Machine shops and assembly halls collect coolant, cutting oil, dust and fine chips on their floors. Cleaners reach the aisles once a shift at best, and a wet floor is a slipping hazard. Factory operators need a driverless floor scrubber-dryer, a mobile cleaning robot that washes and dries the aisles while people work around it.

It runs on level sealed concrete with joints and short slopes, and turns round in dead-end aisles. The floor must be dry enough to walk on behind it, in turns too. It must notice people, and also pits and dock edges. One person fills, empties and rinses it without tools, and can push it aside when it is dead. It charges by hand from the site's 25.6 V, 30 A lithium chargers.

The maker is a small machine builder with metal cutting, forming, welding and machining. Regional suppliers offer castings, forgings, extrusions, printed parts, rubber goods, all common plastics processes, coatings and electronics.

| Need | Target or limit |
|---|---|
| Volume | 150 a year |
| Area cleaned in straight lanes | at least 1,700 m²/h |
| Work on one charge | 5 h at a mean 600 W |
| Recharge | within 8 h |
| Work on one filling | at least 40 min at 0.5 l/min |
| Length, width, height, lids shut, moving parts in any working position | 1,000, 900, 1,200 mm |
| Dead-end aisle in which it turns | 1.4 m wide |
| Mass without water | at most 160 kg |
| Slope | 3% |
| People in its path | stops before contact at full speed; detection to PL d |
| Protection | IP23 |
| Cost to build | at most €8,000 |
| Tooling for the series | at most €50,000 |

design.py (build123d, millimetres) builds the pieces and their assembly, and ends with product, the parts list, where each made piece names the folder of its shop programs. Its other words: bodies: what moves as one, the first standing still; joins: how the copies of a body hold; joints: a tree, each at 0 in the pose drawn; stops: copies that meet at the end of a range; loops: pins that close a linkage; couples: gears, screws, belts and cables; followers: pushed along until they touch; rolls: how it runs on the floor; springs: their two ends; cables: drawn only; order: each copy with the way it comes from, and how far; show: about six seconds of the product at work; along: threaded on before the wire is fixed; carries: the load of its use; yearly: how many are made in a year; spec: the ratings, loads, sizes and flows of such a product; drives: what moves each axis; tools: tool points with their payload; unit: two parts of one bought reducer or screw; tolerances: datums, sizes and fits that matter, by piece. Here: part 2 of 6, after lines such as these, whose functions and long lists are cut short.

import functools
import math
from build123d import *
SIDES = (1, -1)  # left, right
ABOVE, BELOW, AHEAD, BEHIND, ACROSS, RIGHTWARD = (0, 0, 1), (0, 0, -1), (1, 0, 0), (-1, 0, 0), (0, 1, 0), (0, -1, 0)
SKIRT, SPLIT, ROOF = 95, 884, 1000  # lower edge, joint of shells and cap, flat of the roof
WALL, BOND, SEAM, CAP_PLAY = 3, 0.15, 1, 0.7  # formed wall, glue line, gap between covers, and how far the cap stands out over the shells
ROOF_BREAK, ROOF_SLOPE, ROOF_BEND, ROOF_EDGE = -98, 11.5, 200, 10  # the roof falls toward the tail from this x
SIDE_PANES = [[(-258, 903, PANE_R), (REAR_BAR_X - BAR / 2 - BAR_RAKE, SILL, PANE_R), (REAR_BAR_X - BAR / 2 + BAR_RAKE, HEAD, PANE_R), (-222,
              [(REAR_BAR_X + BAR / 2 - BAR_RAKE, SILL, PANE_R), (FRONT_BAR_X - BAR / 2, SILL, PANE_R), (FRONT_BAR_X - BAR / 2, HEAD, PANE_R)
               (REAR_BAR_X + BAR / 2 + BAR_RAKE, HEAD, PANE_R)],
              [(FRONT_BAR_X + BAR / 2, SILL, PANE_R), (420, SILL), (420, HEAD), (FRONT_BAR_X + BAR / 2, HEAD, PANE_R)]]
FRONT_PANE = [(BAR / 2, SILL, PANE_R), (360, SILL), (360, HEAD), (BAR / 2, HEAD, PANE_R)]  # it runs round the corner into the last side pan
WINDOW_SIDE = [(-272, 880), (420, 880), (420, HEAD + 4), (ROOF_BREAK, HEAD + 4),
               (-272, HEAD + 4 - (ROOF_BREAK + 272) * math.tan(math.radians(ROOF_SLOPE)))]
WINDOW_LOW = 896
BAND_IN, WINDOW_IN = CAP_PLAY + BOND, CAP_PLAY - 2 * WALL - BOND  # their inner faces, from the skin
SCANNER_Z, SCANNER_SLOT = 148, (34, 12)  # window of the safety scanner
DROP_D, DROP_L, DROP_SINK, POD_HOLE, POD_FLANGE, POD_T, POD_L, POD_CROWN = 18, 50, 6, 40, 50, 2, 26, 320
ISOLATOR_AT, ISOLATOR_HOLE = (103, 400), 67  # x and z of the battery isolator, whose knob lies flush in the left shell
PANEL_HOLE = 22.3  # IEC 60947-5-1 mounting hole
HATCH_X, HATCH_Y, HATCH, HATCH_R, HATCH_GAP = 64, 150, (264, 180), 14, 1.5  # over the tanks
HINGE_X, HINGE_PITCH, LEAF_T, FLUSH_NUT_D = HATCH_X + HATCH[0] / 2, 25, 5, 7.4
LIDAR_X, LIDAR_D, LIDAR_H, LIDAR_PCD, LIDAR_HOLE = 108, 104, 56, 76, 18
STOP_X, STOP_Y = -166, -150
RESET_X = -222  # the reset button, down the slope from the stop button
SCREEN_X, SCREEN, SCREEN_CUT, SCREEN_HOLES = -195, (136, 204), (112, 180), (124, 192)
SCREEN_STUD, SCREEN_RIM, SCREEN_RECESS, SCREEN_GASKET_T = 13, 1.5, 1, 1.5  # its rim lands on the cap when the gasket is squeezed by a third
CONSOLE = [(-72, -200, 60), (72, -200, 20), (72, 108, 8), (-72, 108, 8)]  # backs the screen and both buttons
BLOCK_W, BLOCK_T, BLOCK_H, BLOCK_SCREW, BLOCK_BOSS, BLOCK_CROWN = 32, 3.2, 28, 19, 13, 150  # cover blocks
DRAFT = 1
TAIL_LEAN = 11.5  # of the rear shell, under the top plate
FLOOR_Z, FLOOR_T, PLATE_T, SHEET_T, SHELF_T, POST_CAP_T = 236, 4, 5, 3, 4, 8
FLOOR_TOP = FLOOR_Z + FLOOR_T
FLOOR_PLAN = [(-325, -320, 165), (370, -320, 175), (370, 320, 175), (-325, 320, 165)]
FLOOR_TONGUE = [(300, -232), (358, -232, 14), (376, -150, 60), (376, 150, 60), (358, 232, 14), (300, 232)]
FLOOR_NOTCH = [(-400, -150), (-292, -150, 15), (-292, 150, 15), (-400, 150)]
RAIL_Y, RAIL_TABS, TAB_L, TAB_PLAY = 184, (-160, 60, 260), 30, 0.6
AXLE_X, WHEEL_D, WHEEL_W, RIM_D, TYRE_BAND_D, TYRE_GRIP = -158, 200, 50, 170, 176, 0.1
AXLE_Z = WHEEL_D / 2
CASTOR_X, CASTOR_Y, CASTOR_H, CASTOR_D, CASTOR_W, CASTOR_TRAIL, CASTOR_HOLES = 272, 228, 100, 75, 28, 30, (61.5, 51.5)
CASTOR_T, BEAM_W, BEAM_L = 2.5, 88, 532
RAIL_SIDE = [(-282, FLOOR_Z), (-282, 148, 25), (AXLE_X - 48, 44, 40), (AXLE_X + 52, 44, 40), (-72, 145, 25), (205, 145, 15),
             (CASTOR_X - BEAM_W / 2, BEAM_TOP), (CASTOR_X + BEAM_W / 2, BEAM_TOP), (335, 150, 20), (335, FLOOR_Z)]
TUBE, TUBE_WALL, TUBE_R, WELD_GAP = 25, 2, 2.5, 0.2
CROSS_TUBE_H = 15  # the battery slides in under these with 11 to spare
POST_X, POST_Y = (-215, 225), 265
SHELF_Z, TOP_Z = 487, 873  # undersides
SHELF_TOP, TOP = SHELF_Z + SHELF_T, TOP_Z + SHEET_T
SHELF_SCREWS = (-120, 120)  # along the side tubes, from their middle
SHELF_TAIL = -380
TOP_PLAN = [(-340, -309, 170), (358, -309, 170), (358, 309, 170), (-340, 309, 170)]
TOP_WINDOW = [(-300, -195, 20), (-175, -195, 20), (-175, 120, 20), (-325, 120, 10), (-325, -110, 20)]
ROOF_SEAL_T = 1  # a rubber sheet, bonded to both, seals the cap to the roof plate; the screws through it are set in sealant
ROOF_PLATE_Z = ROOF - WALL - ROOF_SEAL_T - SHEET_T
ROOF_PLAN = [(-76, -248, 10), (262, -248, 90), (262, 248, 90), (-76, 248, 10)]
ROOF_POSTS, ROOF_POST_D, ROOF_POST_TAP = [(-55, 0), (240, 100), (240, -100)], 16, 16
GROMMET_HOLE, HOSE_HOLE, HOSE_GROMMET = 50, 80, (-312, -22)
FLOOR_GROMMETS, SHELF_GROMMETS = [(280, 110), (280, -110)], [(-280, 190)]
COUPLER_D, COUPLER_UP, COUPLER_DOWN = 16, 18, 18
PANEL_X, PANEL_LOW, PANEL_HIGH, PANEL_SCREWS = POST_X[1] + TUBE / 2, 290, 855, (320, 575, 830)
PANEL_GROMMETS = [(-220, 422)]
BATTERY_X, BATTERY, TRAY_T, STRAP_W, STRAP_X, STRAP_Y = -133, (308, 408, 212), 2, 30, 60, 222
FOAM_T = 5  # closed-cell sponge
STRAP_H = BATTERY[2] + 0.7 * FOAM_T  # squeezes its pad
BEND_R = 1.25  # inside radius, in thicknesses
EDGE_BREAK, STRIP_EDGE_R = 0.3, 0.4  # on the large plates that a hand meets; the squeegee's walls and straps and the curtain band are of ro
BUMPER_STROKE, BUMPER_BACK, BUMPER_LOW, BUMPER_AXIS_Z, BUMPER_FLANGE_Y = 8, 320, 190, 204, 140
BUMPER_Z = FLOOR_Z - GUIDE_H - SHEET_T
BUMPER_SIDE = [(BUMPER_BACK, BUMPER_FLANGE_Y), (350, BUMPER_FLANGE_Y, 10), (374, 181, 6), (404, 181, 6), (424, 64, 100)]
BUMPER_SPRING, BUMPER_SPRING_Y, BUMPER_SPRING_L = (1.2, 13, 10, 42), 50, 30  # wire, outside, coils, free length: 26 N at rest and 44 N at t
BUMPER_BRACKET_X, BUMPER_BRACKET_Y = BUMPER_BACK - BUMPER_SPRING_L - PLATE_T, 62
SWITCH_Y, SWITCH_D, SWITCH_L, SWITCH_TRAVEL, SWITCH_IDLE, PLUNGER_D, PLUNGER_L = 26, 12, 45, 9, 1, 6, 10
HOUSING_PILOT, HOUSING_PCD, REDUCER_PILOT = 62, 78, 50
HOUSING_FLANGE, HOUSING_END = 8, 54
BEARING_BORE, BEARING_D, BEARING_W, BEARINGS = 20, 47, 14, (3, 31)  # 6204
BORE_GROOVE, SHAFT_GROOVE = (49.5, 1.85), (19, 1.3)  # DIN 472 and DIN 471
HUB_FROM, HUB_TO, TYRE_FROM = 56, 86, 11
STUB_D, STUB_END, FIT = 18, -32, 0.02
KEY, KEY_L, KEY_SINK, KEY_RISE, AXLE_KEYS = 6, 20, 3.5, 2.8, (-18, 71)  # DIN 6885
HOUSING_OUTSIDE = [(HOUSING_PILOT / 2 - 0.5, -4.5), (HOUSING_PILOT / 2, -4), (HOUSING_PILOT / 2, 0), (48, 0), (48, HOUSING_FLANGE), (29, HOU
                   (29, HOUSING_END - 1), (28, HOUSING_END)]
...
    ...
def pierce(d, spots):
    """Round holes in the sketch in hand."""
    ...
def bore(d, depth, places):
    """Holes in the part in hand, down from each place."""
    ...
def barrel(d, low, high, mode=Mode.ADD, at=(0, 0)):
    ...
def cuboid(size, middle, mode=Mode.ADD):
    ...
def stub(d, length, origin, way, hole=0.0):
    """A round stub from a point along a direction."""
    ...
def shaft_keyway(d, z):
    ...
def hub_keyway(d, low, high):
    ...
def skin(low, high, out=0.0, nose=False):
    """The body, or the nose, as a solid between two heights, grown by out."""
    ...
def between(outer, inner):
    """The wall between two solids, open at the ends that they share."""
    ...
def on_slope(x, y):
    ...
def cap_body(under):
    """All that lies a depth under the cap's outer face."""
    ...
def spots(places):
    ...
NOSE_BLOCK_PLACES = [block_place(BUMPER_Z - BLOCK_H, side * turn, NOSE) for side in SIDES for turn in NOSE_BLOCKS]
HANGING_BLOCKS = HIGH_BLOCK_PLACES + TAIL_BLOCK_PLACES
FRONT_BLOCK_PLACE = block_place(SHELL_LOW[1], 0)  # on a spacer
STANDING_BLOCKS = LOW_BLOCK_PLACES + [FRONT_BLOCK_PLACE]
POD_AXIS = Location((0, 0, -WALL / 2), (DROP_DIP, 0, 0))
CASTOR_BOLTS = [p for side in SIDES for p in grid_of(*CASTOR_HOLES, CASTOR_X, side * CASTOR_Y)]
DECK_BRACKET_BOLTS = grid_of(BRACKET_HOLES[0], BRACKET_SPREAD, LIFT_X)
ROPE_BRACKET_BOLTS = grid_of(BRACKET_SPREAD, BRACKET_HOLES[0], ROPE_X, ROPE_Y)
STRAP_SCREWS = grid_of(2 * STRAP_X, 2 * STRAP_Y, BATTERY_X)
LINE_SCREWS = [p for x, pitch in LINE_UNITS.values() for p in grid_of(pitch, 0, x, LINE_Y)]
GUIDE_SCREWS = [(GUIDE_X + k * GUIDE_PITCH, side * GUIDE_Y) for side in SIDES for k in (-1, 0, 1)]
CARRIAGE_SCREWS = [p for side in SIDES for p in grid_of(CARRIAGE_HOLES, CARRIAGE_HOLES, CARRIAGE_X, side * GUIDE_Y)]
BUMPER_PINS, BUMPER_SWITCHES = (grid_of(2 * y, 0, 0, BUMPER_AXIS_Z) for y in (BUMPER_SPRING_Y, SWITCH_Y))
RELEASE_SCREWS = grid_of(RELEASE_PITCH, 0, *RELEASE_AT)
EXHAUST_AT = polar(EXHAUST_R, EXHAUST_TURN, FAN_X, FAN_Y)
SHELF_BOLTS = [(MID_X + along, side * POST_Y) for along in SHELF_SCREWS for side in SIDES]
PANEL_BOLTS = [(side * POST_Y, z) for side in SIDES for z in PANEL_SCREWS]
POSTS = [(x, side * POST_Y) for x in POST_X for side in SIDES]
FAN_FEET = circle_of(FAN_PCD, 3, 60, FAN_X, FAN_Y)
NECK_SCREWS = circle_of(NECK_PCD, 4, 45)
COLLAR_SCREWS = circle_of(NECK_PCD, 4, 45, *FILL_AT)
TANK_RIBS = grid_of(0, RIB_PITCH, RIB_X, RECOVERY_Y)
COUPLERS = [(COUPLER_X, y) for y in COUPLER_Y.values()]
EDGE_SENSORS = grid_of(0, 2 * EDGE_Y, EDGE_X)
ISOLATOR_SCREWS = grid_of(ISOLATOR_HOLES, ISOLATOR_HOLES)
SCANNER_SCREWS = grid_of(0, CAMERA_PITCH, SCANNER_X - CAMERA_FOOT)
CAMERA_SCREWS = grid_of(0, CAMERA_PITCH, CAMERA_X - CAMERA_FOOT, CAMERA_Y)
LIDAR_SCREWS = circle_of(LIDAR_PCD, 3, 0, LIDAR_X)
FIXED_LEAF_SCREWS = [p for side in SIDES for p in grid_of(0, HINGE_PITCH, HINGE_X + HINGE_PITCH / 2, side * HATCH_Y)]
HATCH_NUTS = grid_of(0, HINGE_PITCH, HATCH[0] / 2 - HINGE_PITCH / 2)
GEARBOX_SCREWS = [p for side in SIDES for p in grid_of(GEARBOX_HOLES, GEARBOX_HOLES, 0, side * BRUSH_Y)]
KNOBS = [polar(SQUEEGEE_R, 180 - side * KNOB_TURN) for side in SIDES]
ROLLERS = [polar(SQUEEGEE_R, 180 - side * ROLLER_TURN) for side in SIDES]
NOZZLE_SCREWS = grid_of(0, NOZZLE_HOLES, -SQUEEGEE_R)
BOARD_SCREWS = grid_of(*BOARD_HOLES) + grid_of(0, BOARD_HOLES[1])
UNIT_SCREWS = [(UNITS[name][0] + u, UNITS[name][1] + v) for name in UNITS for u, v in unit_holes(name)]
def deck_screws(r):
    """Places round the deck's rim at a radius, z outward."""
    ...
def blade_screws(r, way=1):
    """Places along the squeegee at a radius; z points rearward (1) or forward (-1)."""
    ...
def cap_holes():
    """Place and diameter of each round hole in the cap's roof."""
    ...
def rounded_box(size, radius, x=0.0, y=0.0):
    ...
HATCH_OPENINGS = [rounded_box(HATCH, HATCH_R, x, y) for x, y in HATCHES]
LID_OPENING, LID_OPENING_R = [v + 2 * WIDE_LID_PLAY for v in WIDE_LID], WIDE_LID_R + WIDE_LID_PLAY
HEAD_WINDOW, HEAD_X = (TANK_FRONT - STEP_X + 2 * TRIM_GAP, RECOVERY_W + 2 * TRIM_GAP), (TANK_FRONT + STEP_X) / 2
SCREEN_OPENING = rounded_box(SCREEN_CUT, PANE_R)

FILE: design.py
def make_cap():
    with BuildPart() as panes:
        for side in SIDES:
            for pane in SIDE_PANES:
                extrude(Plane.XZ.offset(-side * 150) * outline(pane), 250, dir=(0, side, 0))
            extrude(Plane.YZ.offset(250) * outline([(side * c[0], *c[1:]) for c in FRONT_PANE]), 200, dir=(1, 0, 0))
        for opening in HATCH_OPENINGS:
            extrude(Plane.XY.offset(ROOF) * outline(opening), WALL + 1, both=True)
        extrude(on_slope(SCREEN_X, 0) * outline(SCREEN_OPENING), WALL + 1, both=True)
        for place, d in cap_holes():
            with Locations(place):
                Cylinder(d / 2, 2 * WALL + 2)
        cuboid((1000, 1000, 100), (0, 0, SPLIT + SEAM - 50))
    with BuildPart() as cap:
        add(between(cap_body(0), cap_body(WALL)))
        add(panes.part, mode=Mode.SUBTRACT)
    return cap.part


def make_cap_window():
    with BuildPart() as window:
        add(between(skin(840, 1040, WINDOW_IN + WALL), skin(840, 1040, WINDOW_IN)))
        extrude(Plane.XZ * outline(WINDOW_SIDE), 500, both=True, mode=Mode.INTERSECT)
        split(bisect_by=Plane.XY.offset(WINDOW_LOW))
    return window.part


def make_hatch():
    with BuildPart() as hatch:
        with BuildSketch():
            RectangleRounded(HATCH[0] - 2 * HATCH_GAP, HATCH[1] - 2 * HATCH_GAP, HATCH_R - HATCH_GAP)
            pierce(FLUSH_NUT_D, HATCH_NUTS)
            with Locations((25 - HATCH[0] / 2, 0)):
                SlotOverall(50, 18, rotation=90, mode=Mode.SUBTRACT)  # finger pull
        extrude(amount=SHEET_T)
    return hatch.part


def crowned_pad(face):
    with BuildSketch(mode=Mode.PRIVATE) as pad:
        with Locations((face - BLOCK_CROWN, 0)):
            Circle(BLOCK_CROWN)
            Circle(BLOCK_CROWN - BLOCK_T, mode=Mode.SUBTRACT)
        Rectangle(4 * face, BLOCK_W, mode=Mode.INTERSECT)
    return pad.sketch


def make_cover_block():  # bonded inside a cover while a jig with the frame's holes holds both; takes an insert from either end
    face = BLOCK_SCREW + BLOCK_H / 2 * math.tan(math.radians(DRAFT))
    with BuildPart() as block:
        extrude(crowned_pad(face), BLOCK_H, taper=DRAFT)
        extrude(outline(rounded_box((BLOCK_SCREW - 1.5, BLOCK_T), 0.8, BLOCK_SCREW / 2)), BLOCK_H, taper=DRAFT)
        Cone(BLOCK_BOSS / 2, BLOCK_BOSS / 2 - BLOCK_H * math.tan(math.radians(DRAFT)), BLOCK_H, align=UP)
        barrel(6, 0, BLOCK_H, Mode.SUBTRACT)
    return block.part


def make_tail_block():  # the same for the leaning top of the rear shell
    shift = BLOCK_H / 2 * math.tan(math.radians(TAIL_LEAN))
    with BuildPart() as block:
        for z, face in ((0, BLOCK_SCREW + shift), (BLOCK_H, BLOCK_SCREW - shift)):
            add(Pos(0, 0, z) * crowned_pad(face))
        loft()
        extrude(Plane.XZ * outline([(0, 0), (BLOCK_SCREW + shift - 1, 0), (BLOCK_SCREW - shift - 1, BLOCK_H), (0, BLOCK_H)]), BLOCK_T / 2, both=True)
        barrel(BLOCK_BOSS, 0, BLOCK_H)
        barrel(6, 0, BLOCK_H, Mode.SUBTRACT)
    return block.part


def make_drop_pod():  # holds a drop sensor flush in the front shell
    def crown(grown, mode):
        with Locations((0, 0, -POD_CROWN)):
            Cylinder(POD_CROWN + grown, 3 * POD_FLANGE, rotation=(90, 0, 0), mode=mode)

    with BuildPart() as pod:
        barrel(POD_FLANGE, -WALL, POD_T + 1)
        crown(0, Mode.SUBTRACT)
        revolve(section([(POD_HOLE / 2 - WALL - 0.2, -WALL), (POD_HOLE / 2 - 0.2, 0), (POD_HOLE / 2 - 0.2, 0.5)]), Axis.Z)  # pilot
        with Locations(POD_AXIS):
            Cylinder(DROP_D / 2 + WALL, 2 * POD_L)
            Cylinder(DROP_D / 2 - 1.5, 2 * POD_L, mode=Mode.SUBTRACT)
        bore(DROP_D + 0.3, POD_L, [POD_AXIS * Pos(0, 0, -DROP_SINK)])
        crown(POD_T, Mode.INTERSECT)
    return pod.part


# ================================================================ bumper
def make_bumper_plate():
    top = BUMPER_Z + SHEET_T
    with BuildPart() as plate:
        extrude(Plane.XZ * folded([(450, top), (BUMPER_BACK, top), (BUMPER_BACK, BUMPER_LOW)], SHEET_T), 200, both=True)
        extrude(outline(BUMPER_SIDE + [(c[0], -c[1], *c[2:]) for c in BUMPER_SIDE[::-1]]), FLOOR_Z, mode=Mode.INTERSECT)
        bore(CLEAR[3], SHEET_T, [(x, y, top) for x, y in CARRIAGE_SCREWS])  # one carriage floats until its screws are tight
        bore(6.4, SHEET_T, [(x, y, top) for x, y in spots(NOSE_BLOCK_PLACES)])  # clinch nuts
        bore(5.4, SHEET_T, [(x, y, top) for x, y in SCANNER_SCREWS])  # clinch nuts
        bore(11, SHEET_T, [(x, y, top) for x, y in spots([FRONT_BLOCK_PLACE])])  # lets the front shell's screw pass
        bore(6.2, SHEET_T, [facing((BUMPER_BACK, y, z), BEHIND) for y, z in BUMPER_PINS])
    return plate.part


def make_bumper_bracket():
    with BuildPart() as bracket:
        with BuildSketch():
            add(outline([(-BUMPER_BRACKET_Y, FLOOR_Z), (-BUMPER_BRACKET_Y, BUMPER_LOW, 8), (BUMPER_BRACKET_Y, BUMPER_LOW, 8), (BUMPER_BRACKET_Y, FLOOR_Z)]))
            with Locations((0, FLOOR_Z)):
                Rectangle(TAB_L, 2 * FLOOR_T - 1)
            pierce(CLEAR[8], BUMPER_PINS + [(0, BUMPER_AXIS_Z)])  # a jig's pin locates the stop in the middle one
            pierce(SWITCH_D, BUMPER_SWITCHES)
        extrude(amount=PLATE_T)
    return bracket.part


def make_spring(wire, outside, length):
    with BuildPart() as spring:
        barrel(outside, 0, length)
        barrel(outside - 2 * wire, 0, length, Mode.SUBTRACT)
    return spring.part


def make_bumper_spring():
    return make_spring(*BUMPER_SPRING[:2], BUMPER_SPRING_L)


# ================================================================ chassis
def make_floor_plate():
    with BuildPart() as plate:
        with BuildSketch():
            add(outline(FLOOR_PLAN))
            add(outline(FLOOR_TONGUE))
            add(outline(FLOOR_NOTCH), mode=Mode.SUBTRACT)
            with Locations(*[(x, side * (RAIL_Y + PLATE_T / 2)) for x in RAIL_TABS for side in SIDES]):
                Rectangle(TAB_L + TAB_PLAY, PLATE_T + TAB_PLAY, mode=Mode.SUBTRACT)
            with Locations((BUMPER_BRACKET_X + PLATE_T / 2, 0)):
                Rectangle(PLATE_T + TAB_PLAY, TAB_L + TAB_PLAY, mode=Mode.SUBTRACT)
            with Locations(*grid_of(0, 2 * BRUSH_Y - 8, BRUSH_X + 22)):
                RectangleRounded(140, 98, 25, mode=Mode.SUBTRACT)  # brush motors and their water lines
            with Locations(*grid_of(0, 170, BATTERY_X)):
                RectangleRounded(230, 130, 25, mode=Mode.SUBTRACT)  # lightening
            pierce(44, [(LIFT_X, 0)])
            pierce(CLEAR[10], [(SWING_X, 0)])
            pierce(CLEAR[6], DECK_BRACKET_BOLTS + STRAP_SCREWS)
            pierce(CLEAR[5], spots(STANDING_BLOCKS))
            pierce(CLEAR[4], LINE_SCREWS + GUIDE_SCREWS)
            pierce(12, [(LINE_UNITS["Water cock"][0], LINE_Y)])  # the clean tank drains here
            pierce(EXHAUST_HOLE, [EXHAUST_AT])
            pierce(GROMMET_HOLE, FLOOR_GROMMETS)
            pierce(DROP_D + 0.4, EDGE_SENSORS)
        extrude(amount=FLOOR_T)
    return plate.part


def make_rail():
    with BuildPart() as rail:
        with BuildSketch():
            add(outline(RAIL_SIDE))
            with Locations(*[(x, FLOOR_Z) for x in RAIL_TABS]):
                Rectangle(TAB_L, 2 * FLOOR_T - 1)
            pierce(HOUSING_PILOT + 0.4, [(AXLE_X, AXLE_Z)])
            pierce(CLEAR[6], circle_of(HOUSING_PCD, 4, 45, AXLE_X, AXLE_Z))
            with Locations((-20, 192), (160, 192)):
                SlotOverall(130, 40, mode=Mode.SUBTRACT)  # lightening
            pierce(CLEAR[10], [SWING_STOP])
            pierce(CLEAR[6], [SPRING_EYE])
            pierce(CLEAR[5], RELEASE_SCREWS)
            pierce(CLEAR[8], [(PIVOT_X, z) for z in PIVOT_Z])  # the jig's pins locate the bosses here
        extrude(amount=PLATE_T)
    return rail.part


def make_castor_beam():
    with BuildPart() as beam:
        with BuildSketch():
            RectangleRounded(BEAM_W, BEAM_L, 14)
            pierce(CLEAR[8], [(x - CASTOR_X, y) for x, y in CASTOR_BOLTS])
        extrude(amount=PLATE_T)
    return beam.part


def make_pivot_boss():
    with BuildPart() as boss:
        revolve(section(BOSS_OUTSIDE), Axis.Z)
        barrel(8, 0, RAIL_Y - PIVOT_Y, Mode.SUBTRACT)
    return boss.part


POST_L = TOP_Z - POST_CAP_T - FLOOR_TOP
SIDE_TUBE_L, CROSS_TUBE_L = POST_X[1] - POST_X[0] - TUBE - 2 * WELD_GAP, 2 * POST_Y - TUBE - 2 * WELD_GAP


def square_tube(low, high, holes=(), depth=TUBE):
    """Tube along z, with bolt holes through it along x."""
    with BuildPart() as tube:
        with BuildSketch(Plane.XY.offset(low)):
            RectangleRounded(depth, TUBE, TUBE_R)
            RectangleRounded(depth - 2 * TUBE_WALL, TUBE - 2 * TUBE_WALL, TUBE_R - TUBE_WALL, mode=Mode.SUBTRACT)
        extrude(amount=high - low)
        for z in holes:
            bore(CLEAR[5], TUBE, [facing((TUBE / 2, 0, z), (1, 0, 0))])
    return tube.part


def make_post():
    return square_tube(0, POST_L, [z - FLOOR_TOP for z in PANEL_SCREWS])


def make_side_tube():
    return square_tube(-SIDE_TUBE_L / 2, SIDE_TUBE_L / 2, SHELF_SCREWS)


def make_cross_tube():
    return square_tube(-CROSS_TUBE_L / 2, CROSS_TUBE_L / 2, depth=CROSS_TUBE_H)


def make_post_cap():
    with BuildPart() as cap:
        with BuildSketch():
            RectangleRounded(TUBE, TUBE, TUBE_R)
            pierce(6, [(0, 0)])
        extrude(amount=POST_CAP_T)
    return cap.part


def make_tank_shelf():
    edge, inner, rear, front = POST_Y + TUBE / 2, POST_Y - TUBE / 2 - 2, POST_X[0] + TUBE / 2 + 2, POST_X[1] - TUBE / 2 - 2
    half = [(PANEL_X - 1, inner, 3), (front, inner, 2), (front, edge, 3), (rear, edge, 3), (rear, inner, 2), (-310, inner, 40), (SHELF_TAIL, 165, 40)]
    with BuildPart() as shelf:
        with BuildSketch():
            add(outline(half + [(c[0], -c[1], c[2]) for c in half[::-1]]))
            pierce(SUMP_D + 12, grid_of(0, 2 * TANK_Y, SUMP_X))
            with Locations(*TANK_RIBS):
                Rectangle(TAB_L + TAB_PLAY, SHELF_T + TAB_PLAY, mode=Mode.SUBTRACT)
            pierce(CLEAR[5], SHELF_BOLTS)
            pierce(CLEAR[6], ROPE_BRACKET_BOLTS + FAN_FEET)
            pierce(36, [(ROPE_X, ROPE_Y)])  # keeps the actuator upright
            pierce(HOSE_HOLE, [HOSE_GROMMET])  # suction hose
            pierce(EXHAUST_HOLE, [EXHAUST_AT])
            pierce(GROMMET_HOLE, SHELF_GROMMETS)
        extrude(amount=SHELF_T)
    return shelf.part


def ramp_rise(x):
    return (RAMP_X - x) * math.tan(math.radians(RAMP_FALL))


def make_tank_rib():
    with BuildPart() as rib:
        with BuildSketch():
            add(outline([(-RIB_L / 2, 0), (RIB_L / 2, 0), *[(x, ramp_rise(RIB_X + x), 2) for x in (RIB_L / 2, -RIB_L / 2)]]))
            Rectangle(TAB_L, 2 * SHELF_T - 1)
        extrude(amount=SHELF_T)
    return rib.part


def make_isolator_plate():
    edge, top = ISOLATOR_PLATE / 2, SHELF_Z - TUBE_R - 3 - ISOLATOR_AT[1]
    with BuildPart() as plate:
        with BuildSketch():
            add(outline([(-edge, -edge, 6), (edge, -edge, 6), (edge, edge, 6), (ISOLATOR_NECK[1], edge, 4), (ISOLATOR_NECK[1], top, 3),
                         (ISOLATOR_NECK[0], top, 3), (ISOLATOR_NECK[0], edge, 4), (-edge, edge, 6)]))
            RectangleRounded(*ISOLATOR_WINDOW, 10, mode=Mode.SUBTRACT)
            pierce(4, ISOLATOR_SCREWS)
        extrude(amount=STRIP_T)
    return plate.part


def make_top_plate():
    with BuildPart() as plate:
        with BuildSketch():
            add(outline(TOP_PLAN))
            add(outline(TOP_WINDOW), mode=Mode.SUBTRACT)
            add(outline(rounded_box(HEAD_WINDOW, RECOVERY_EDGE + TRIM_GAP, HEAD_X, RECOVERY_Y)), mode=Mode.SUBTRACT)
            add(outline(rounded_box(PORT_NOTCH, 10, STEP_X, RECOVERY_Y)), mode=Mode.SUBTRACT)  # passes the recovery tank's two ports
            pierce(NECK_PIPE + 1, [FILL_AT])
            pierce(5.4, COLLAR_SCREWS + CAMERA_SCREWS)  # clinch nuts
            pierce(CLEAR[6], POSTS + ROOF_POSTS)
            pierce(CLEAR[5], spots(HANGING_BLOCKS))
            pierce(COUPLER_D + 0.3, COUPLERS)
        extrude(amount=SHEET_T)
    return plate.part


ROOF_POST_OUTSIDE = [(ROOF_POST_D / 2 - 0.5, 0), (ROOF_POST_D / 2, 0.5), (ROOF_POST_D / 2, ROOF_PLATE_Z - TOP - 0.5), (ROOF_POST_D / 2 - 0.5, ROOF_PLATE_Z - TOP)]


def make_roof_post():
    with BuildPart() as post:
        revolve(section(ROOF_POST_OUTSIDE), Axis.Z)
        bore(6, ROOF_POST_TAP, [Pos(0, 0, ROOF_PLATE_Z - TOP), Rot(180, 0, 0)])
    return post.part


def roof_sheet(t):
    """The ledge under the left hatch drains into the well, and the one under the right hatch into the recovery tank."""
    with BuildPart() as sheet:
        with BuildSketch():
            add(outline(ROOF_PLAN))
            add(outline(rounded_box(LID_OPENING, LID_OPENING_R, *MOUTH_AT)), mode=Mode.SUBTRACT)
            pierce(WELL_BORE, [FILL_AT])
            pierce(CLEAR[6], ROOF_POSTS)
            pierce(CLEAR[4], LIDAR_SCREWS + FIXED_LEAF_SCREWS)
            pierce(LIDAR_HOLE, [(LIDAR_X, 0)])
        extrude(amount=t)
    return sheet.part


def make_roof_plate():
    return roof_sheet(SHEET_T)


def make_roof_seal():
    return roof_sheet(ROOF_SEAL_T)


def make_screen_gasket():
    with BuildPart() as gasket:
        with BuildSketch():
            RectangleRounded(*[v - 2 * SCREEN_RIM - 1 for v in SCREEN], 6)
            add(outline(SCREEN_OPENING), mode=Mode.SUBTRACT)
            pierce(CLEAR[4], grid_of(*SCREEN_HOLES))
        extrude(amount=SCREEN_GASKET_T)
    return gasket.part


def make_console_plate():
    with BuildPart() as plate:
        with BuildSketch():
            add(outline(CONSOLE))
            add(outline(SCREEN_OPENING), mode=Mode.SUBTRACT)
            pierce(CLEAR[4], grid_of(*SCREEN_HOLES))
            pierce(PANEL_HOLE, [((x - SCREEN_X) / math.cos(math.radians(ROOF_SLOPE)), STOP_Y) for x in (STOP_X, RESET_X)])
        extrude(amount=SHEET_T)
    return plate.part


def make_electrics_panel():
    with BuildPart() as panel:
        with BuildSketch():
            with Locations((0, (PANEL_LOW + PANEL_HIGH) / 2)):
                RectangleRounded(2 * POST_Y + TUBE, PANEL_HIGH - PANEL_LOW, 8)
            pierce(CLEAR[5], PANEL_BOLTS)
            pierce(5.4, UNIT_SCREWS)  # clinch nuts
            pierce(LEVEL_D, LEVEL_SENSORS)
            pierce(4.2, [(BOARD_Y + u, BOARD_Z + v) for u, v in BOARD_SCREWS])  # clinch standoffs
            pierce(GROMMET_HOLE, PANEL_GROMMETS)
        extrude(amount=SHEET_T)
    return panel.part


def make_battery_tray():
    end = BATTERY[0] / 2 + BEND_R * TRAY_T + TRAY_T
    with BuildPart() as tray:
        extrude(Plane.XZ * folded([(-end, 22), (-end, 0), (end, 0), (end, 22)], TRAY_T), STRAP_Y + 12, both=True)
        bore(CLEAR[6], TRAY_T, [(x - BATTERY_X, y, TRAY_T) for x, y in STRAP_SCREWS])
        with BuildSketch():
            with GridLocations(0, 170, 1, 2):
                RectangleRounded(230, 130, 25)  # drains
        extrude(amount=TRAY_T, mode=Mode.SUBTRACT)
    return tray.part


def make_battery_strap():
    side, foot = BATTERY[1] / 2 + 1, STRAP_Y + 12
    with BuildPart() as strap:
        extrude(Plane.YZ * folded([(-foot, 0), (-side, 0), (-side, STRAP_H), (side, STRAP_H), (side, 0), (foot, 0)], TRAY_T), STRAP_W / 2, both=True)
        bore(CLEAR[6], TRAY_T, [(x, y, TRAY_T) for x, y in grid_of(0, 2 * STRAP_Y)])
    return strap.part


def make_battery_pad():
    with BuildPart() as pad:
        with BuildSketch():
            RectangleRounded(STRAP_W, BATTERY[1] - 20, 3)
        extrude(amount=FOAM_T)
    return pad.part


def sensor_bracket(height):
    top, width = height + 12, CAMERA_PITCH + 20
    with BuildPart() as bracket:
        extrude(Plane.XZ * folded([(-CAMERA_FOOT - 12, 0), (0, 0), (0, top)], SHEET_T), width / 2, both=True)
        bore(CLEAR[4], SHEET_T, [(x, y, SHEET_T) for x, y in grid_of(0, CAMERA_PITCH, -CAMERA_FOOT)])
        bore(CLEAR[4], SHEET_T, [facing((0, y, height), (1, 0, 0)) for _, y in grid_of(0, CAMERA_PITCH)])
    return bracket.part


def make_camera_bracket():
    return sensor_bracket(CAMERA_Z - TOP)


def make_scanner_bracket():  # hangs under the bumper plate
    return sensor_bracket(BUMPER_Z - SCANNER_Z)


# ================================================================ wheel drive
def make_bearing_housing():
    with BuildPart() as housing:
        revolve(section(HOUSING_OUTSIDE, HOUSING_INSIDE), Axis.Z)
        barrel(BORE_GROOVE[0], BEARINGS[0] - BORE_GROOVE[1], BEARINGS[0], Mode.SUBTRACT)
        bore(CLEAR[6], HOUSING_FLANGE, [(x, y, HOUSING_FLANGE) for x, y in circle_of(HOUSING_PCD, 4, 45)])
    return housing.part


def groove(d, width, top):
    """The section of a ring groove that ends at top."""
    return section([(d / 2 + 5, top - width), (d / 2 + 5, top)], [(d / 2, top - width), (d / 2, top)])

def make_axle():
    with BuildPart() as axle:
        revolve(section(AXLE_OUTSIDE), Axis.Z)
        revolve(groove(*SHAFT_GROOVE, BEARINGS[0]), Axis.Z, mode=Mode.SUBTRACT)
        for d, z in zip((STUB_D, BEARING_BORE), AXLE_KEYS):
            extrude(shaft_keyway(d, z), KEY, mode=Mode.SUBTRACT)
        bore(6, AXLE_TAP, [(0, 0, AXLE_OUTSIDE[-1][1])])
    return axle.part


def make_bearing_spacer():
    with BuildPart() as spacer:
        revolve(section(SPACER_OUTSIDE, SPACER_INSIDE), Axis.Z)
    return spacer.part


def make_wheel_hub():
    with BuildPart() as hub:
        revolve(section(WHEEL_OUTSIDE, WHEEL_INSIDE), Axis.Z)
        hub_keyway(BEARING_BORE, HUB_FROM, HUB_TO)
    return hub.part


# ================================================================ brush deck
def make_deck_plate():
    with BuildPart() as deck:
        with BuildSketch():
            SlotCenterToCenter(2 * BRUSH_Y, 2 * DECK_R, rotation=90)
            pierce(GEARBOX_PILOT + 0.4, grid_of(0, 2 * BRUSH_Y))
            pierce(CLEAR[6], GEARBOX_SCREWS)
            pierce(10, grid_of(0, 2 * BARB_Y, BARB_X - BRUSH_X))
            with Locations(*grid_of(0, 2 * UPRIGHT_Y - PLATE_T, round(DECK_PIVOT_X) - BRUSH_X)):
                Rectangle(TAB_L + TAB_PLAY, PLATE_T + TAB_PLAY, mode=Mode.SUBTRACT)
            with Locations(*grid_of(0, FORK + SHEET_T, LIFT_X - BRUSH_X)):
                Rectangle(TAB_L + TAB_PLAY, SHEET_T + TAB_PLAY, mode=Mode.SUBTRACT)
        extrude(amount=PLATE_T)
    return deck.part


def long_edges(strip):
    return [edge for face in strip.faces().filter_by(Plane.XY) for edge in face.edges() if edge.length > 2 * STRIP_T]


def deck_strip(r, t, low, high, hole, edge_r=0):
    with BuildPart() as strip:
        extrude(Plane.XY.offset(low) * deck_band(r, t), high - low)
        if edge_r:
            fillet(long_edges(strip), edge_r)
        bore(hole, t + 2, deck_screws(r + t + 1))
    return strip.part


def make_deck_rim():
    return deck_strip(DECK_R - STRIP_T, STRIP_T, DECK_Z - DECK_RIM_H, DECK_Z, 4)


def make_splash_curtain():
    return deck_strip(DECK_R, CURTAIN_T, CURTAIN_LOW, DECK_SCREW_Z + DECK_BAND_H / 2, CLEAR[4])


def make_curtain_band():
    return deck_strip(DECK_R + CURTAIN_T, DECK_BAND_T, DECK_SCREW_Z - DECK_BAND_H / 2, DECK_SCREW_Z + DECK_BAND_H / 2, CLEAR[4], STRIP_EDGE_R)


def make_deck_upright():
    holes = [(DECK_PIVOT_X - round(DECK_PIVOT_X), z - LINK_DROP - DECK_TOP) for z in PIVOT_Z]
    with BuildPart() as upright:
        with BuildSketch():
            add(outline([(-23, 0), (23, 0), (13, holes[0][1], 40), (13, holes[1][1] + 13, 12), (-13, holes[1][1] + 13, 12), (-13, holes[0][1], 40)]))
            Rectangle(TAB_L, 2 * PLATE_T - 1)
            pierce(8.2, holes)
        extrude(amount=PLATE_T)
    return upright.part


def make_lift_lug():
    pin = LIFT_PIN_Z - DECK_TOP
    with BuildPart() as lug:
        with BuildSketch():
            add(outline([(-25, 0), (25, 0), (13, pin + 14, 10), (-13, pin + 14, 10)]))
            Rectangle(TAB_L, 2 * PLATE_T - 1)
            with Locations((0, pin - LIFT_FLOAT / 2)):
                SlotCenterToCenter(LIFT_FLOAT, ACTUATOR_PIN + 0.2, rotation=90, mode=Mode.SUBTRACT)  # lets the deck follow the floor and the bristles' wear
        extrude(amount=SHEET_T)
    return lug.part


def make_lower_link():
    with BuildPart() as link:
        with BuildSketch():
            with Locations((-LINK / 2, 0)):
                SlotCenterToCenter(LINK, LINK_W)
            pierce(12, [(0, 0), (-LINK, 0)])
        extrude(amount=LINK_T)
    return link.part


LINK_TUBE_L = 2 * (LINK_Y - LINK_T)


def make_link_tube():
    with BuildPart() as tube:
        Cylinder(LINK_TUBE_D / 2, LINK_TUBE_L)
        Cylinder(LINK_TUBE_D / 2 - TUBE_WALL, LINK_TUBE_L, mode=Mode.SUBTRACT)
    return tube.part


def make_actuator_bracket():
    top = BRACKET_H + 14
    with BuildPart() as bracket:
        extrude(Plane.YZ * folded([(0, top), (0, 0), (BRACKET_FOOT, 0)], SHEET_T), BRACKET_W / 2, both=True)
        cheek = [(-BRACKET_W / 2, 0), (BRACKET_W / 2, 0), (BRACKET_W / 2, 30), (13, top, 10), (-13, top, 10), (-BRACKET_W / 2, 30)]
        extrude(Plane.XZ * outline(cheek), BRACKET_FOOT, both=True, mode=Mode.INTERSECT)
        bore(CLEAR[6], SHEET_T, [(x, y, SHEET_T) for x, y in grid_of(BRACKET_HOLES[0], 0, 0, BRACKET_HOLES[1])])
        bore(ACTUATOR_PIN + 0.2, SHEET_T, [facing((0, 0, BRACKET_H), (0, -1, 0))])
    return bracket.part


def make_brush_hub():
    with BuildPart() as hub:
        revolve(section(BRUSH_HUB_OUTSIDE, BRUSH_HUB_INSIDE), Axis.Z)
        hub_keyway(STUB_D, BRUSH_HUB_LOW, BRUSH_HUB_TOP)
        bore(6, BRUSH_FLANGE, [(x, y, BRUSH_TOP + BRUSH_FLANGE) for x, y in circle_of(BRUSH_PCD, 3)])
        bore(MAGNET_D + 0.1, MAGNET_H, [(x, y, BRUSH_TOP + MAGNET_H) for x, y in circle_of(BRUSH_PCD, 3, 60)])
    return hub.part


# ================================================================ squeegee, about its swing axis
def make_swivel_block():
    with BuildPart() as block:
        extrude(outline(SWIVEL_PLAN), SWIVEL_H / 2, both=True)
        Cylinder(7, SWIVEL_H, mode=Mode.SUBTRACT)
        bore(8, SWIVEL_TAP, [facing((-ARM_BACK, side * SWIVEL_W / 2, 0), (0, side, 0)) for side in SIDES])
    return block.part


def make_squeegee_arm():  # the mouths of the knobs' slots are rounded, at the back of the foot
    neck, drop, foot = ARM_EAR_Y - ARM_T * (1 + BEND_R), ARM_DROP_X - SWING_X, KNOBS[0][0] - 16
    lug = [(HOOK_X + 2 * HOOK_EDGE - 3, neck), (HOOK_X + HOOK_EDGE - 2, HOOK_Y + HOOK_EDGE, 7), (HOOK_X - HOOK_EDGE + 2, HOOK_Y + HOOK_EDGE, 7), (HOOK_X - 3 * HOOK_EDGE, neck)]
    half = [(14 - ARM_BACK, neck), *lug, (drop - 14, neck), (drop - 14, KNOBS[0][1] + 16, 8), (foot, KNOBS[0][1] + 16, 10), (foot, 42, 6), (foot + 44, 42, 10)]
    ear = [(-ARM_BACK - 90, ARM_LOW), (14 - ARM_BACK, ARM_LOW), (14 - ARM_BACK, ARM_Z + 13, 12), (-ARM_BACK - 12, ARM_Z + 13, 12), (-ARM_BACK - 90, ARM_LOW + 26, 4)]
    with BuildPart() as ears:
        extrude(Plane.YZ * folded([(-ARM_EAR_Y, ARM_Z + 20), (-ARM_EAR_Y, ARM_LOW), (ARM_EAR_Y, ARM_LOW), (ARM_EAR_Y, ARM_Z + 20)], ARM_T), 200, both=True)
        extrude(Plane.XZ * outline(ear), 50, both=True, mode=Mode.INTERSECT)
        bore(12, 2 * ARM_EAR_Y, [facing((-ARM_BACK, ARM_EAR_Y, ARM_Z), (0, 1, 0))])
    with BuildPart() as arm:
        extrude(Plane.XZ * folded([(foot, SQUEEGEE_TOP), (drop, SQUEEGEE_TOP), (drop, ARM_LOW), (0, ARM_LOW)], ARM_T), 100, both=True)
        extrude(outline(half + [(c[0], -c[1], *c[2:]) for c in half[::-1]]), ARM_Z, mode=Mode.INTERSECT)
        add(ears.part)
        bore(22, ARM_T, [(0, 0, ARM_LOW + ARM_T)])  # lets the swivel screw pass
        bore(CLEAR[6], ARM_T, [(x, y, SQUEEGEE_TOP + ARM_T) for x, y in KNOBS + [(ROPE_X - SWING_X, ROPE_Y)]])
        for x, y in KNOBS:
            cuboid((40, CLEAR[6], ARM_T), (x - 20, y, SQUEEGEE_TOP + ARM_T / 2), Mode.SUBTRACT)  # a snagged squeegee pulls out of these slots
        mouths = [edge for edge in arm.edges().filter_by(Axis.Z).group_by(Axis.X)[0] if abs(abs(edge.center().Y) - KNOBS[0][1]) < SLOT_MOUTH_R + CLEAR[6] / 2]
        fillet(mouths, SLOT_MOUTH_R)
        bore(HOOK_HOLE, ARM_T, [(x, y, ARM_LOW + ARM_T) for x, y in grid_of(0, 2 * HOOK_Y, HOOK_X)])
    return arm.part


def make_arm_web():  # makes the arm a T that bears a bump in reverse, but still twists to follow the floor
    drop, foot = ARM_DROP_X - SWING_X, SQUEEGEE_TOP + 3 * ARM_T
    with BuildPart() as web:
        extrude(outline([(drop, foot), (drop + 8, foot), (drop + WEB_H, ARM_LOW - WEB_H, 30), (WEB_END, ARM_LOW - 12), (WEB_END, ARM_LOW),
                         (drop + 2 * ARM_T, ARM_LOW), (drop, ARM_LOW - 2 * ARM_T)]), ARM_T)
    return web.part


def spring_ends(side):
    """A trail spring's ends: at the arm's lug, and at the eye on the rail."""
    lug, eye = Vector(SWING_X + HOOK_X, side * HOOK_Y, ARM_LOW + ARM_T / 2), Vector(SPRING_EYE[0], side * (RAIL_Y - EYE_RISE), SPRING_EYE[1])
    along = (eye - lug).normalized()
    return lug + along * HOOK_EDGE, eye - along * (EYE_R + EYE_WIRE / 4)


TRAIL_SPRING_L = round((spring_ends(1)[1] - spring_ends(1)[0]).length, 1)


def make_trail_spring():
    return make_spring(*TRAIL_SPRING[:2], TRAIL_SPRING_L)


def make_support_bracket():
    foot, top = -math.sqrt(CHANNEL[0] ** 2 - SUPPORT_Y ** 2), SQUEEGEE_TOP + SUPPORT_H
    with BuildPart() as bracket:
        with BuildSketch():
            add(outline([(round(foot) + 4, SQUEEGEE_TOP), (round(foot) - 4, top, 6), (SUPPORT_X - 12, top, 16), (SUPPORT_X - 12, SUPPORT_Z - 12, 10),
                         (SUPPORT_X + 12, SUPPORT_Z - 12, 10), (SUPPORT_X + 12, SQUEEGEE_TOP, 6)]))
            with Locations((SUPPORT_X, SUPPORT_Z)):
                SlotCenterToCenter(SUPPORT_SET, 6.2, rotation=90, mode=Mode.SUBTRACT)  # sets the blades' fold on each side, and takes up their wear
        extrude(amount=STRIP_T)
    return bracket.part


def make_squeegee_plate():
    width = CHANNEL[1] - CHANNEL[0] + 2 * (STRIP_T + BLADE_T)
    with BuildPart() as plate:
        with BuildSketch():
            SlotArc(CenterArc((0, 0), SQUEEGEE_R, 180 - ROLLER_TURN, 2 * ROLLER_TURN), width)
            with Locations((-SQUEEGEE_R, 0)):
                SlotOverall(*NOZZLE_SLOT[::-1], rotation=90, mode=Mode.SUBTRACT)
            pierce(CLEAR[6], KNOBS)
            pierce(6.2, ROLLERS)
            pierce(4, NOZZLE_SCREWS)
        extrude(amount=STRIP_T)
    return plate.part


def squeegee_strip(r, t, low, high, hole, notches=(), edge_r=0):
    with BuildPart() as strip:
        extrude(Plane.XY.offset(low) * arc_band(r, r + t, SQUEEGEE_ARC), high - low)
        if edge_r:
            fillet(long_edges(strip), edge_r)
        bore(hole, t + 2, blade_screws(r + t + 1))
        for turn in notches:
            with Locations(Location((*polar(r, 180 + turn), 0), (0, 0, turn))):
                Box(4 * t, *BLADE_NOTCH, align=UP, mode=Mode.SUBTRACT)
    return strip.part


FRONT_BLADE_R, REAR_BLADE_R = CHANNEL[0] - STRIP_T - BLADE_T, CHANNEL[1] + STRIP_T
BLADE_STRAP_Z = (BLADE_SCREW_Z - BLADE_STRAP_H / 2, BLADE_SCREW_Z + BLADE_STRAP_H / 2)


def make_front_wall():
    return squeegee_strip(CHANNEL[0] - STRIP_T, STRIP_T, WALL_LOW, SQUEEGEE_Z, 4, edge_r=STRIP_EDGE_R)


def make_rear_wall():
    return squeegee_strip(CHANNEL[1], STRIP_T, WALL_LOW, SQUEEGEE_Z, 4, edge_r=STRIP_EDGE_R)


def make_front_blade():
    return squeegee_strip(FRONT_BLADE_R, BLADE_T, 0, SQUEEGEE_Z - 1, CLEAR[4], BLADE_NOTCHES)  # the notches let the water in


def make_rear_blade():
    return squeegee_strip(REAR_BLADE_R, BLADE_T, 0, SQUEEGEE_Z - 1, CLEAR[4])


def make_front_strap():
    return squeegee_strip(FRONT_BLADE_R - BLADE_STRAP_T, BLADE_STRAP_T, *BLADE_STRAP_Z, CLEAR[4], edge_r=STRIP_EDGE_R)


def make_rear_strap():
    return squeegee_strip(REAR_BLADE_R + BLADE_T, BLADE_STRAP_T, *BLADE_STRAP_Z, CLEAR[4], edge_r=STRIP_EDGE_R)


def make_channel_plug():
    with BuildPart() as plug:
        with BuildSketch():
            Rectangle(CHANNEL[1] - CHANNEL[0] - 0.1, SQUEEGEE_Z - 2)
        extrude(amount=PLUG_T)
    return plug.part


def make_guard_roller():
    with BuildPart() as roller:
        revolve(section(ROLLER_OUTSIDE, ROLLER_INSIDE), Axis.Z)
    return roller.part


NOZZLE_AXIS = Location((0, 0, 16), (0, NOZZLE_LEAN, 0))


def make_suction_nozzle():
    with BuildPart() as nozzle:
        with BuildSketch():
            RectangleRounded(30, NOZZLE_HOLES + 14, 6)
            pierce(CLEAR[4], grid_of(0, NOZZLE_HOLES))
        extrude(amount=FLANGE_T)
        for size, d, low, mode in (([v + 7 for v in NOZZLE_SLOT], HOSE_BORE, FLANGE_T, Mode.ADD), (NOZZLE_SLOT, HOSE_BORE - 5, 0, Mode.SUBTRACT)):
            with BuildSketch(Plane.XY.offset(low)):
                Ellipse(size[0] / 2, size[1] / 2)
            with BuildSketch(Plane(NOZZLE_AXIS).offset(10)):
                Circle(d / 2)
            loft(mode=mode)
            with Locations(NOZZLE_AXIS * Pos(0, 0, 10)):
                Cylinder(d / 2, NOZZLE_L - 10, align=UP, mode=mode)
    return nozzle.part


# ================================================================ tanks and their fittings
def sump_section(inset):
    sump = [(0, inset - SUMP_H), (SUMP_D / 2 - inset, inset - SUMP_H, 10 - inset), (SUMP_D / 2 - inset, inset, 5 + inset), (SUMP_D / 2 + 10, inset),
            (SUMP_D / 2 + 10, inset + 5), (0, inset + 5)]
    return Plane.XZ.shift_origin((SUMP_X - TANK_X, 0, 0)) * outline(sump)


SUMP_AXIS = Axis((SUMP_X - TANK_X, 0, 0), ABOVE)


@functools.cache
def clean_body(inset):
    """The moulded shape of the clean tank, or the room in it."""
    length, width, height = TANK
    with BuildPart() as body:
        with BuildSketch(Plane.XY.offset(inset)) as plan:
            Rectangle(length - 2 * inset, width - 2 * inset)
            pierce(2 * (FLUTE_R + inset), grid_of(2 * FLUTE_X, width + 2 * (FLUTE_R - FLUTE_DEPTH)))
            fillet([v for v in plan.vertices() if abs(v.X) > 2 * FLUTE_X], TANK_R - inset)
            fillet([v for v in plan.vertices() if abs(v.X) < 2 * FLUTE_X], FLUTE_BLEND - inset)
        extrude(amount=height - 2 * inset)
        fillet(body.edges().group_by(Axis.Z)[0] + body.edges().group_by(Axis.Z)[-1], TANK_EDGE - inset)
        revolve(sump_section(inset), SUMP_AXIS)
    return body.part


@functools.cache
def recovery_body(inset):
    """The same for the recovery tank."""
    length, width, shoulder = TANK
    step, top, walls = STEP_X - TANK_X, HEAD_TOP - SHELF_TOP, (width / 2 - inset, width / 2 - RECOVERY_W + inset)
    side = [(-length / 2, ramp_rise(TANK_X - length / 2), RECOVERY_R), (RAMP_X - TANK_X, 0, 200), (length / 2, 0, RECOVERY_R), (length / 2, top, RECOVERY_R),
            (step, top, RECOVERY_R), (step, shoulder, STEP_R), (-length / 2, shoulder, RECOVERY_R)]
    with BuildPart() as body:
        with BuildSketch(Plane.XZ.offset(-walls[0])):
            add(outline(side))
            if inset:
                offset(amount=-inset)
        extrude(amount=walls[0] - walls[1])
        fillet([edge for face in body.faces().filter_by(Plane.XZ) for edge in face.edges()], RECOVERY_EDGE - inset)
        r = FLUTE_R + inset
        for x, high in ((-FLUTE_X, shoulder - FLUTE_END), (FLUTE_X, top - FLUTE_END)):
            flute = [(0, FLUTE_END + 10 - r), (r, FLUTE_END + 10 - r, r - 0.01), (r, high + r, r - 0.01), (0, high + r)]
            for way, wall in zip(SIDES, walls):
                middle = (x, wall + way * (r - FLUTE_DEPTH), 0)
                revolve(Plane(middle, x_dir=(0, way, 0), z_dir=(way, 0, 0)) * outline(flute), Axis(middle, ABOVE), mode=Mode.SUBTRACT)
        fillet([edge for face in body.faces().filter_by(Plane.XZ) for wire in face.inner_wires() for edge in wire.edges()], FLUTE_BLEND - inset)
        revolve(sump_section(inset), SUMP_AXIS)
    return body.part


SUMP_SEAT = facing((SUMP_X - TANK_X, 0, -SUMP_H), BELOW)
FILL_SEAT, FILL_HOLE = (FILL_AT[0] - TANK_X, FILL_AT[1] - TANK_Y), NECK_PIPE + 2 * SEAL_GAP
MOUTH_OPENING = rounded_box(MOUTH, MOUTH_R, MOUTH_AT[0] - TANK_X, MOUTH_AT[1] + TANK_Y)
TANK_PORTS = [(facing((STEP_X - TANK_X, y + TANK_Y, PORT_Z - SHELF_TOP), BEHIND), d) for y, d in ((FLOAT_Y, SUMP_HOLE), (INLET_Y, HOSE_BORE))]


def make_clean_tank():
    with BuildPart() as tank:
        add(clean_body(0))
        add(clean_body(TANK_WALL), mode=Mode.SUBTRACT)
        bore(FILL_HOLE, TANK_WALL + 1, [(*FILL_SEAT, TANK[2])])
        bore(SUMP_HOLE, TANK_WALL + 1, [SUMP_SEAT])
    return tank.part


def make_recovery_tank():
    with BuildPart() as tank:
        add(recovery_body(0))
        add(recovery_body(RECOVERY_WALL), mode=Mode.SUBTRACT)
        extrude(Plane.XY.offset(HEAD_TOP - SHELF_TOP) * outline(MOUTH_OPENING), RECOVERY_WALL + 1, both=True, mode=Mode.SUBTRACT)
        for place, d in TANK_PORTS:
            bore(d, RECOVERY_WALL + 1, [place])
        bore(SUMP_HOLE, RECOVERY_WALL + 1, [SUMP_SEAT])
    return tank.part


def make_air_spigot():
    with BuildPart() as spigot:
        revolve(section(AIR_SPIGOT_OUTSIDE, AIR_SPIGOT_INSIDE), Axis.Z)
    return spigot.part


def make_drain_spigot():
    with BuildPart() as spigot:
        revolve(section(DRAIN_SPIGOT_OUTSIDE, DRAIN_SPIGOT_INSIDE), Axis.Z)
    return spigot.part


def make_outlet_spigot():
    with BuildPart() as spigot:
        revolve(section(OUTLET_OUTSIDE, OUTLET_INSIDE), Axis.Z)
    return spigot.part


COLLAR_OUTSIDE = [(NECK_PIPE / 2 - 2, NECK_LOW), (NECK_PIPE / 2, NECK_LOW + 5), (NECK_PIPE / 2, 0), (NECK_FLANGE / 2, 0), (NECK_FLANGE / 2, FLANGE_T),
                  (NECK_D / 2, FLANGE_T), (NECK_D / 2, WELL_Z), (WELL_BORE / 2 - 0.1, WELL_Z), (WELL_BORE / 2 - 0.1, NECK_H - 1), (WELL_BORE / 2 - 1, NECK_H)]
COLLAR_INSIDE = [(LEDGE_BORE / 2, NECK_LOW), (LEDGE_BORE / 2, LEDGE_Z), (NECK_BORE / 2, LEDGE_Z), (NECK_BORE / 2, NECK_H - 0.5), (NECK_BORE / 2 + 0.5, NECK_H)]
EXHAUST_L = EXHAUST_TOP - DRAIN_BEND_R - EXHAUST_LOW


def make_fill_collar():
    with BuildPart() as neck:
        revolve(section(COLLAR_OUTSIDE, COLLAR_INSIDE), Axis.Z)
        bore(CLEAR[4], FLANGE_T, [(x, y, FLANGE_T) for x, y in NECK_SCREWS])
    return neck.part


def make_inlet_pipe():
    with BuildPart() as pipe:
        stub(HOSE_BORE, INLET_L, (0, 0, 0), (0, 0, 1), HOSE_BORE - 2 * TUBE_WALL)
    return pipe.part


def make_exhaust_pipe():
    with BuildPart() as pipe:
        stub(HOSE_BORE, EXHAUST_L, (0, 0, 0), (0, 0, 1), HOSE_BORE - 2 * TUBE_WALL)
    return pipe.part


def make_well():
    with BuildPart() as pipe:
        stub(WELL_D, WELL_L, (0, 0, 0), (0, 0, 1), WELL_BORE)
    return pipe.part


def make_well_gasket():
    with BuildPart() as ring:
        with BuildSketch():
            Circle(WELL_D / 2 + WELL_WALL)
            pierce(WELL_BORE, [(0, 0)])
        extrude(amount=FOAM_T)
    return ring.part


def frame(size, radius, width, height):
    """A flat frame, from its outer size."""
    with BuildPart() as ring:
        with BuildSketch():
            RectangleRounded(*size, radius)
            RectangleRounded(size[0] - 2 * width, size[1] - 2 * width, radius - width, mode=Mode.SUBTRACT)
        extrude(amount=height)
    return ring.part


def make_lid_gasket():  # narrow, so that the fan's suction on the lid squeezes it by a quarter or more
    return frame(WIDE_LID, WIDE_LID_R, LID_GASKET_W, FOAM_T)


def make_recovery_lid():  # clear, so that the float and the foam are seen at work
    with BuildPart() as lid:
        with BuildSketch():
            RectangleRounded(*WIDE_LID, WIDE_LID_R)
        extrude(amount=WIDE_LID_T)
    return lid.part


def make_lid_grip():
    length, height = LID_GRIP
    with BuildPart() as grip:
        extrude(outline([(-length / 2, 0), (length / 2, 0), (length / 2, height, 4), (-length / 2, height, 4)]), WIDE_LID_T)
    return grip.part


def make_debris_tray():  # hangs in the tank's mouth; the stream from the inlet pipe strikes its front wall
    (length, width, depth), t = STRAINER, STRAINER_T
    x, y, hook, relief = length / 2, width / 2, width / 2 + STRAINER_HOOK, BEND_R * t + 2 * t
    with BuildPart() as tray:
        extrude(Plane.YZ * folded([(-hook, 0), (-y, 0), (-y, -depth), (y, -depth), (y, 0), (hook, 0)], t), x - relief, both=True)
        extrude(Plane.XZ * folded([(-x, STRAINER_WALLS[0] - depth), (-x, -depth), (x, -depth), (x, STRAINER_WALLS[1] - depth)], t), y - relief, both=True)
        with BuildSketch(Plane.XY.offset(-depth)):
            with GridLocations(STRAINER_SLOT[0] + 6, STRAINER_PITCH, 2, int(width / STRAINER_PITCH) - 1):
                SlotOverall(*STRAINER_SLOT)
        extrude(amount=t, mode=Mode.SUBTRACT)
    return tray.part


def make_tank_lid():
    r, edge = NECK_BORE / 2 - 1, LID_D / 2
    with BuildPart() as lid:
        revolve(Plane.XZ * outline([(0, 0), (r - 2.2, 0), (r - 1.9, -LID_SKIRT), (r - 0.5, -LID_SKIRT), (r, 0), (edge, 0), (edge - 0.06, WALL, 1), (0, WALL)]), Axis.Z)
        extrude(Plane.XY.offset(WALL) * outline(rounded_box((90, 2.6), 1)), 18, taper=DRAFT)  # grip
    return lid.part


BASKET_R, BASKET_FOOT = LEDGE_BORE / 2 - 1, LEDGE_BORE / 2 - 7
BASKET_ROOM = [(BASKET_FOOT - BASKET_T, BASKET_T - BASKET_H), (BASKET_R - BASKET_T, BASKET_T)]
BASKET_GRIP = [(13, -BASKET_H), (10, 0)]  # a hollow post to lift it by


def make_debris_basket():
    with BuildPart() as basket:
        outside = [(BASKET_FOOT, -BASKET_H), (BASKET_R, 0), (NECK_BORE / 2 - 1, 0), (NECK_BORE / 2 - 0.9, BASKET_T)]
        revolve(section(outside), Axis.Z)
        revolve(section(BASKET_ROOM), Axis.Z, mode=Mode.SUBTRACT)
        revolve(section(BASKET_GRIP), Axis.Z)
        revolve(section([(r - BASKET_T, z - BASKET_T) for r, z in BASKET_GRIP]), Axis.Z, mode=Mode.SUBTRACT)
        with BuildSketch(Plane.XY.offset(-BASKET_H)):
            with PolarLocations(BASKET_FOOT, 24):
                Rectangle(24, 4.5)  # the slots run down the wall and into the floor
        extrude(amount=BASKET_H - 20, taper=DRAFT, mode=Mode.SUBTRACT)
    return basket.part


CAGE_SHOULDER = AIR_PIPE_LOW - 1


def make_float_cage():  # hangs in view in the tank's mouth, and pulls off by hand to be rinsed
    r, neck, floor, roof = CAGE_D / 2, AIR_PIPE / 2 + CAGE_PLAY, CAGE_LOW + CAGE_WALL, CAGE_SHOULDER - CAGE_WALL
    with BuildPart() as cage:
        outside = [(r - 2, CAGE_LOW), (r, CAGE_LOW + 2), (r, CAGE_SHOULDER), (neck + CAGE_WALL, CAGE_SHOULDER), (neck + CAGE_WALL, CAGE_TOP)]
        inside = [(CAGE_SEAT / 2, CAGE_LOW), (CAGE_SEAT / 2, floor), (r - CAGE_WALL, floor), (r - CAGE_WALL, roof), (neck, roof), (neck, CAGE_TOP - 2.5), (neck + 1, CAGE_TOP)]
        revolve(section(outside, inside), Axis.Z)
        with Locations((0, 0, floor + 6)):
            with PolarLocations(r, 4, 45):
                Box(24, 38, roof - floor - 12, align=UP, mode=Mode.SUBTRACT)  # windows
        with Locations((0, 0, floor)):
            with PolarLocations(FLOAT_BALL / 2 + 7, 4):
                Box(10, 2.4, roof - floor, align=UP)  # ribs guide the ball
    return cage.part


AIR_PORT, AIR_SOCKET_D, AIR_RISE = FLOAT_X - STEP_X - RECOVERY_WALL, PLUG_GROOVE + 7, PORT_Z - FLOAT_Z
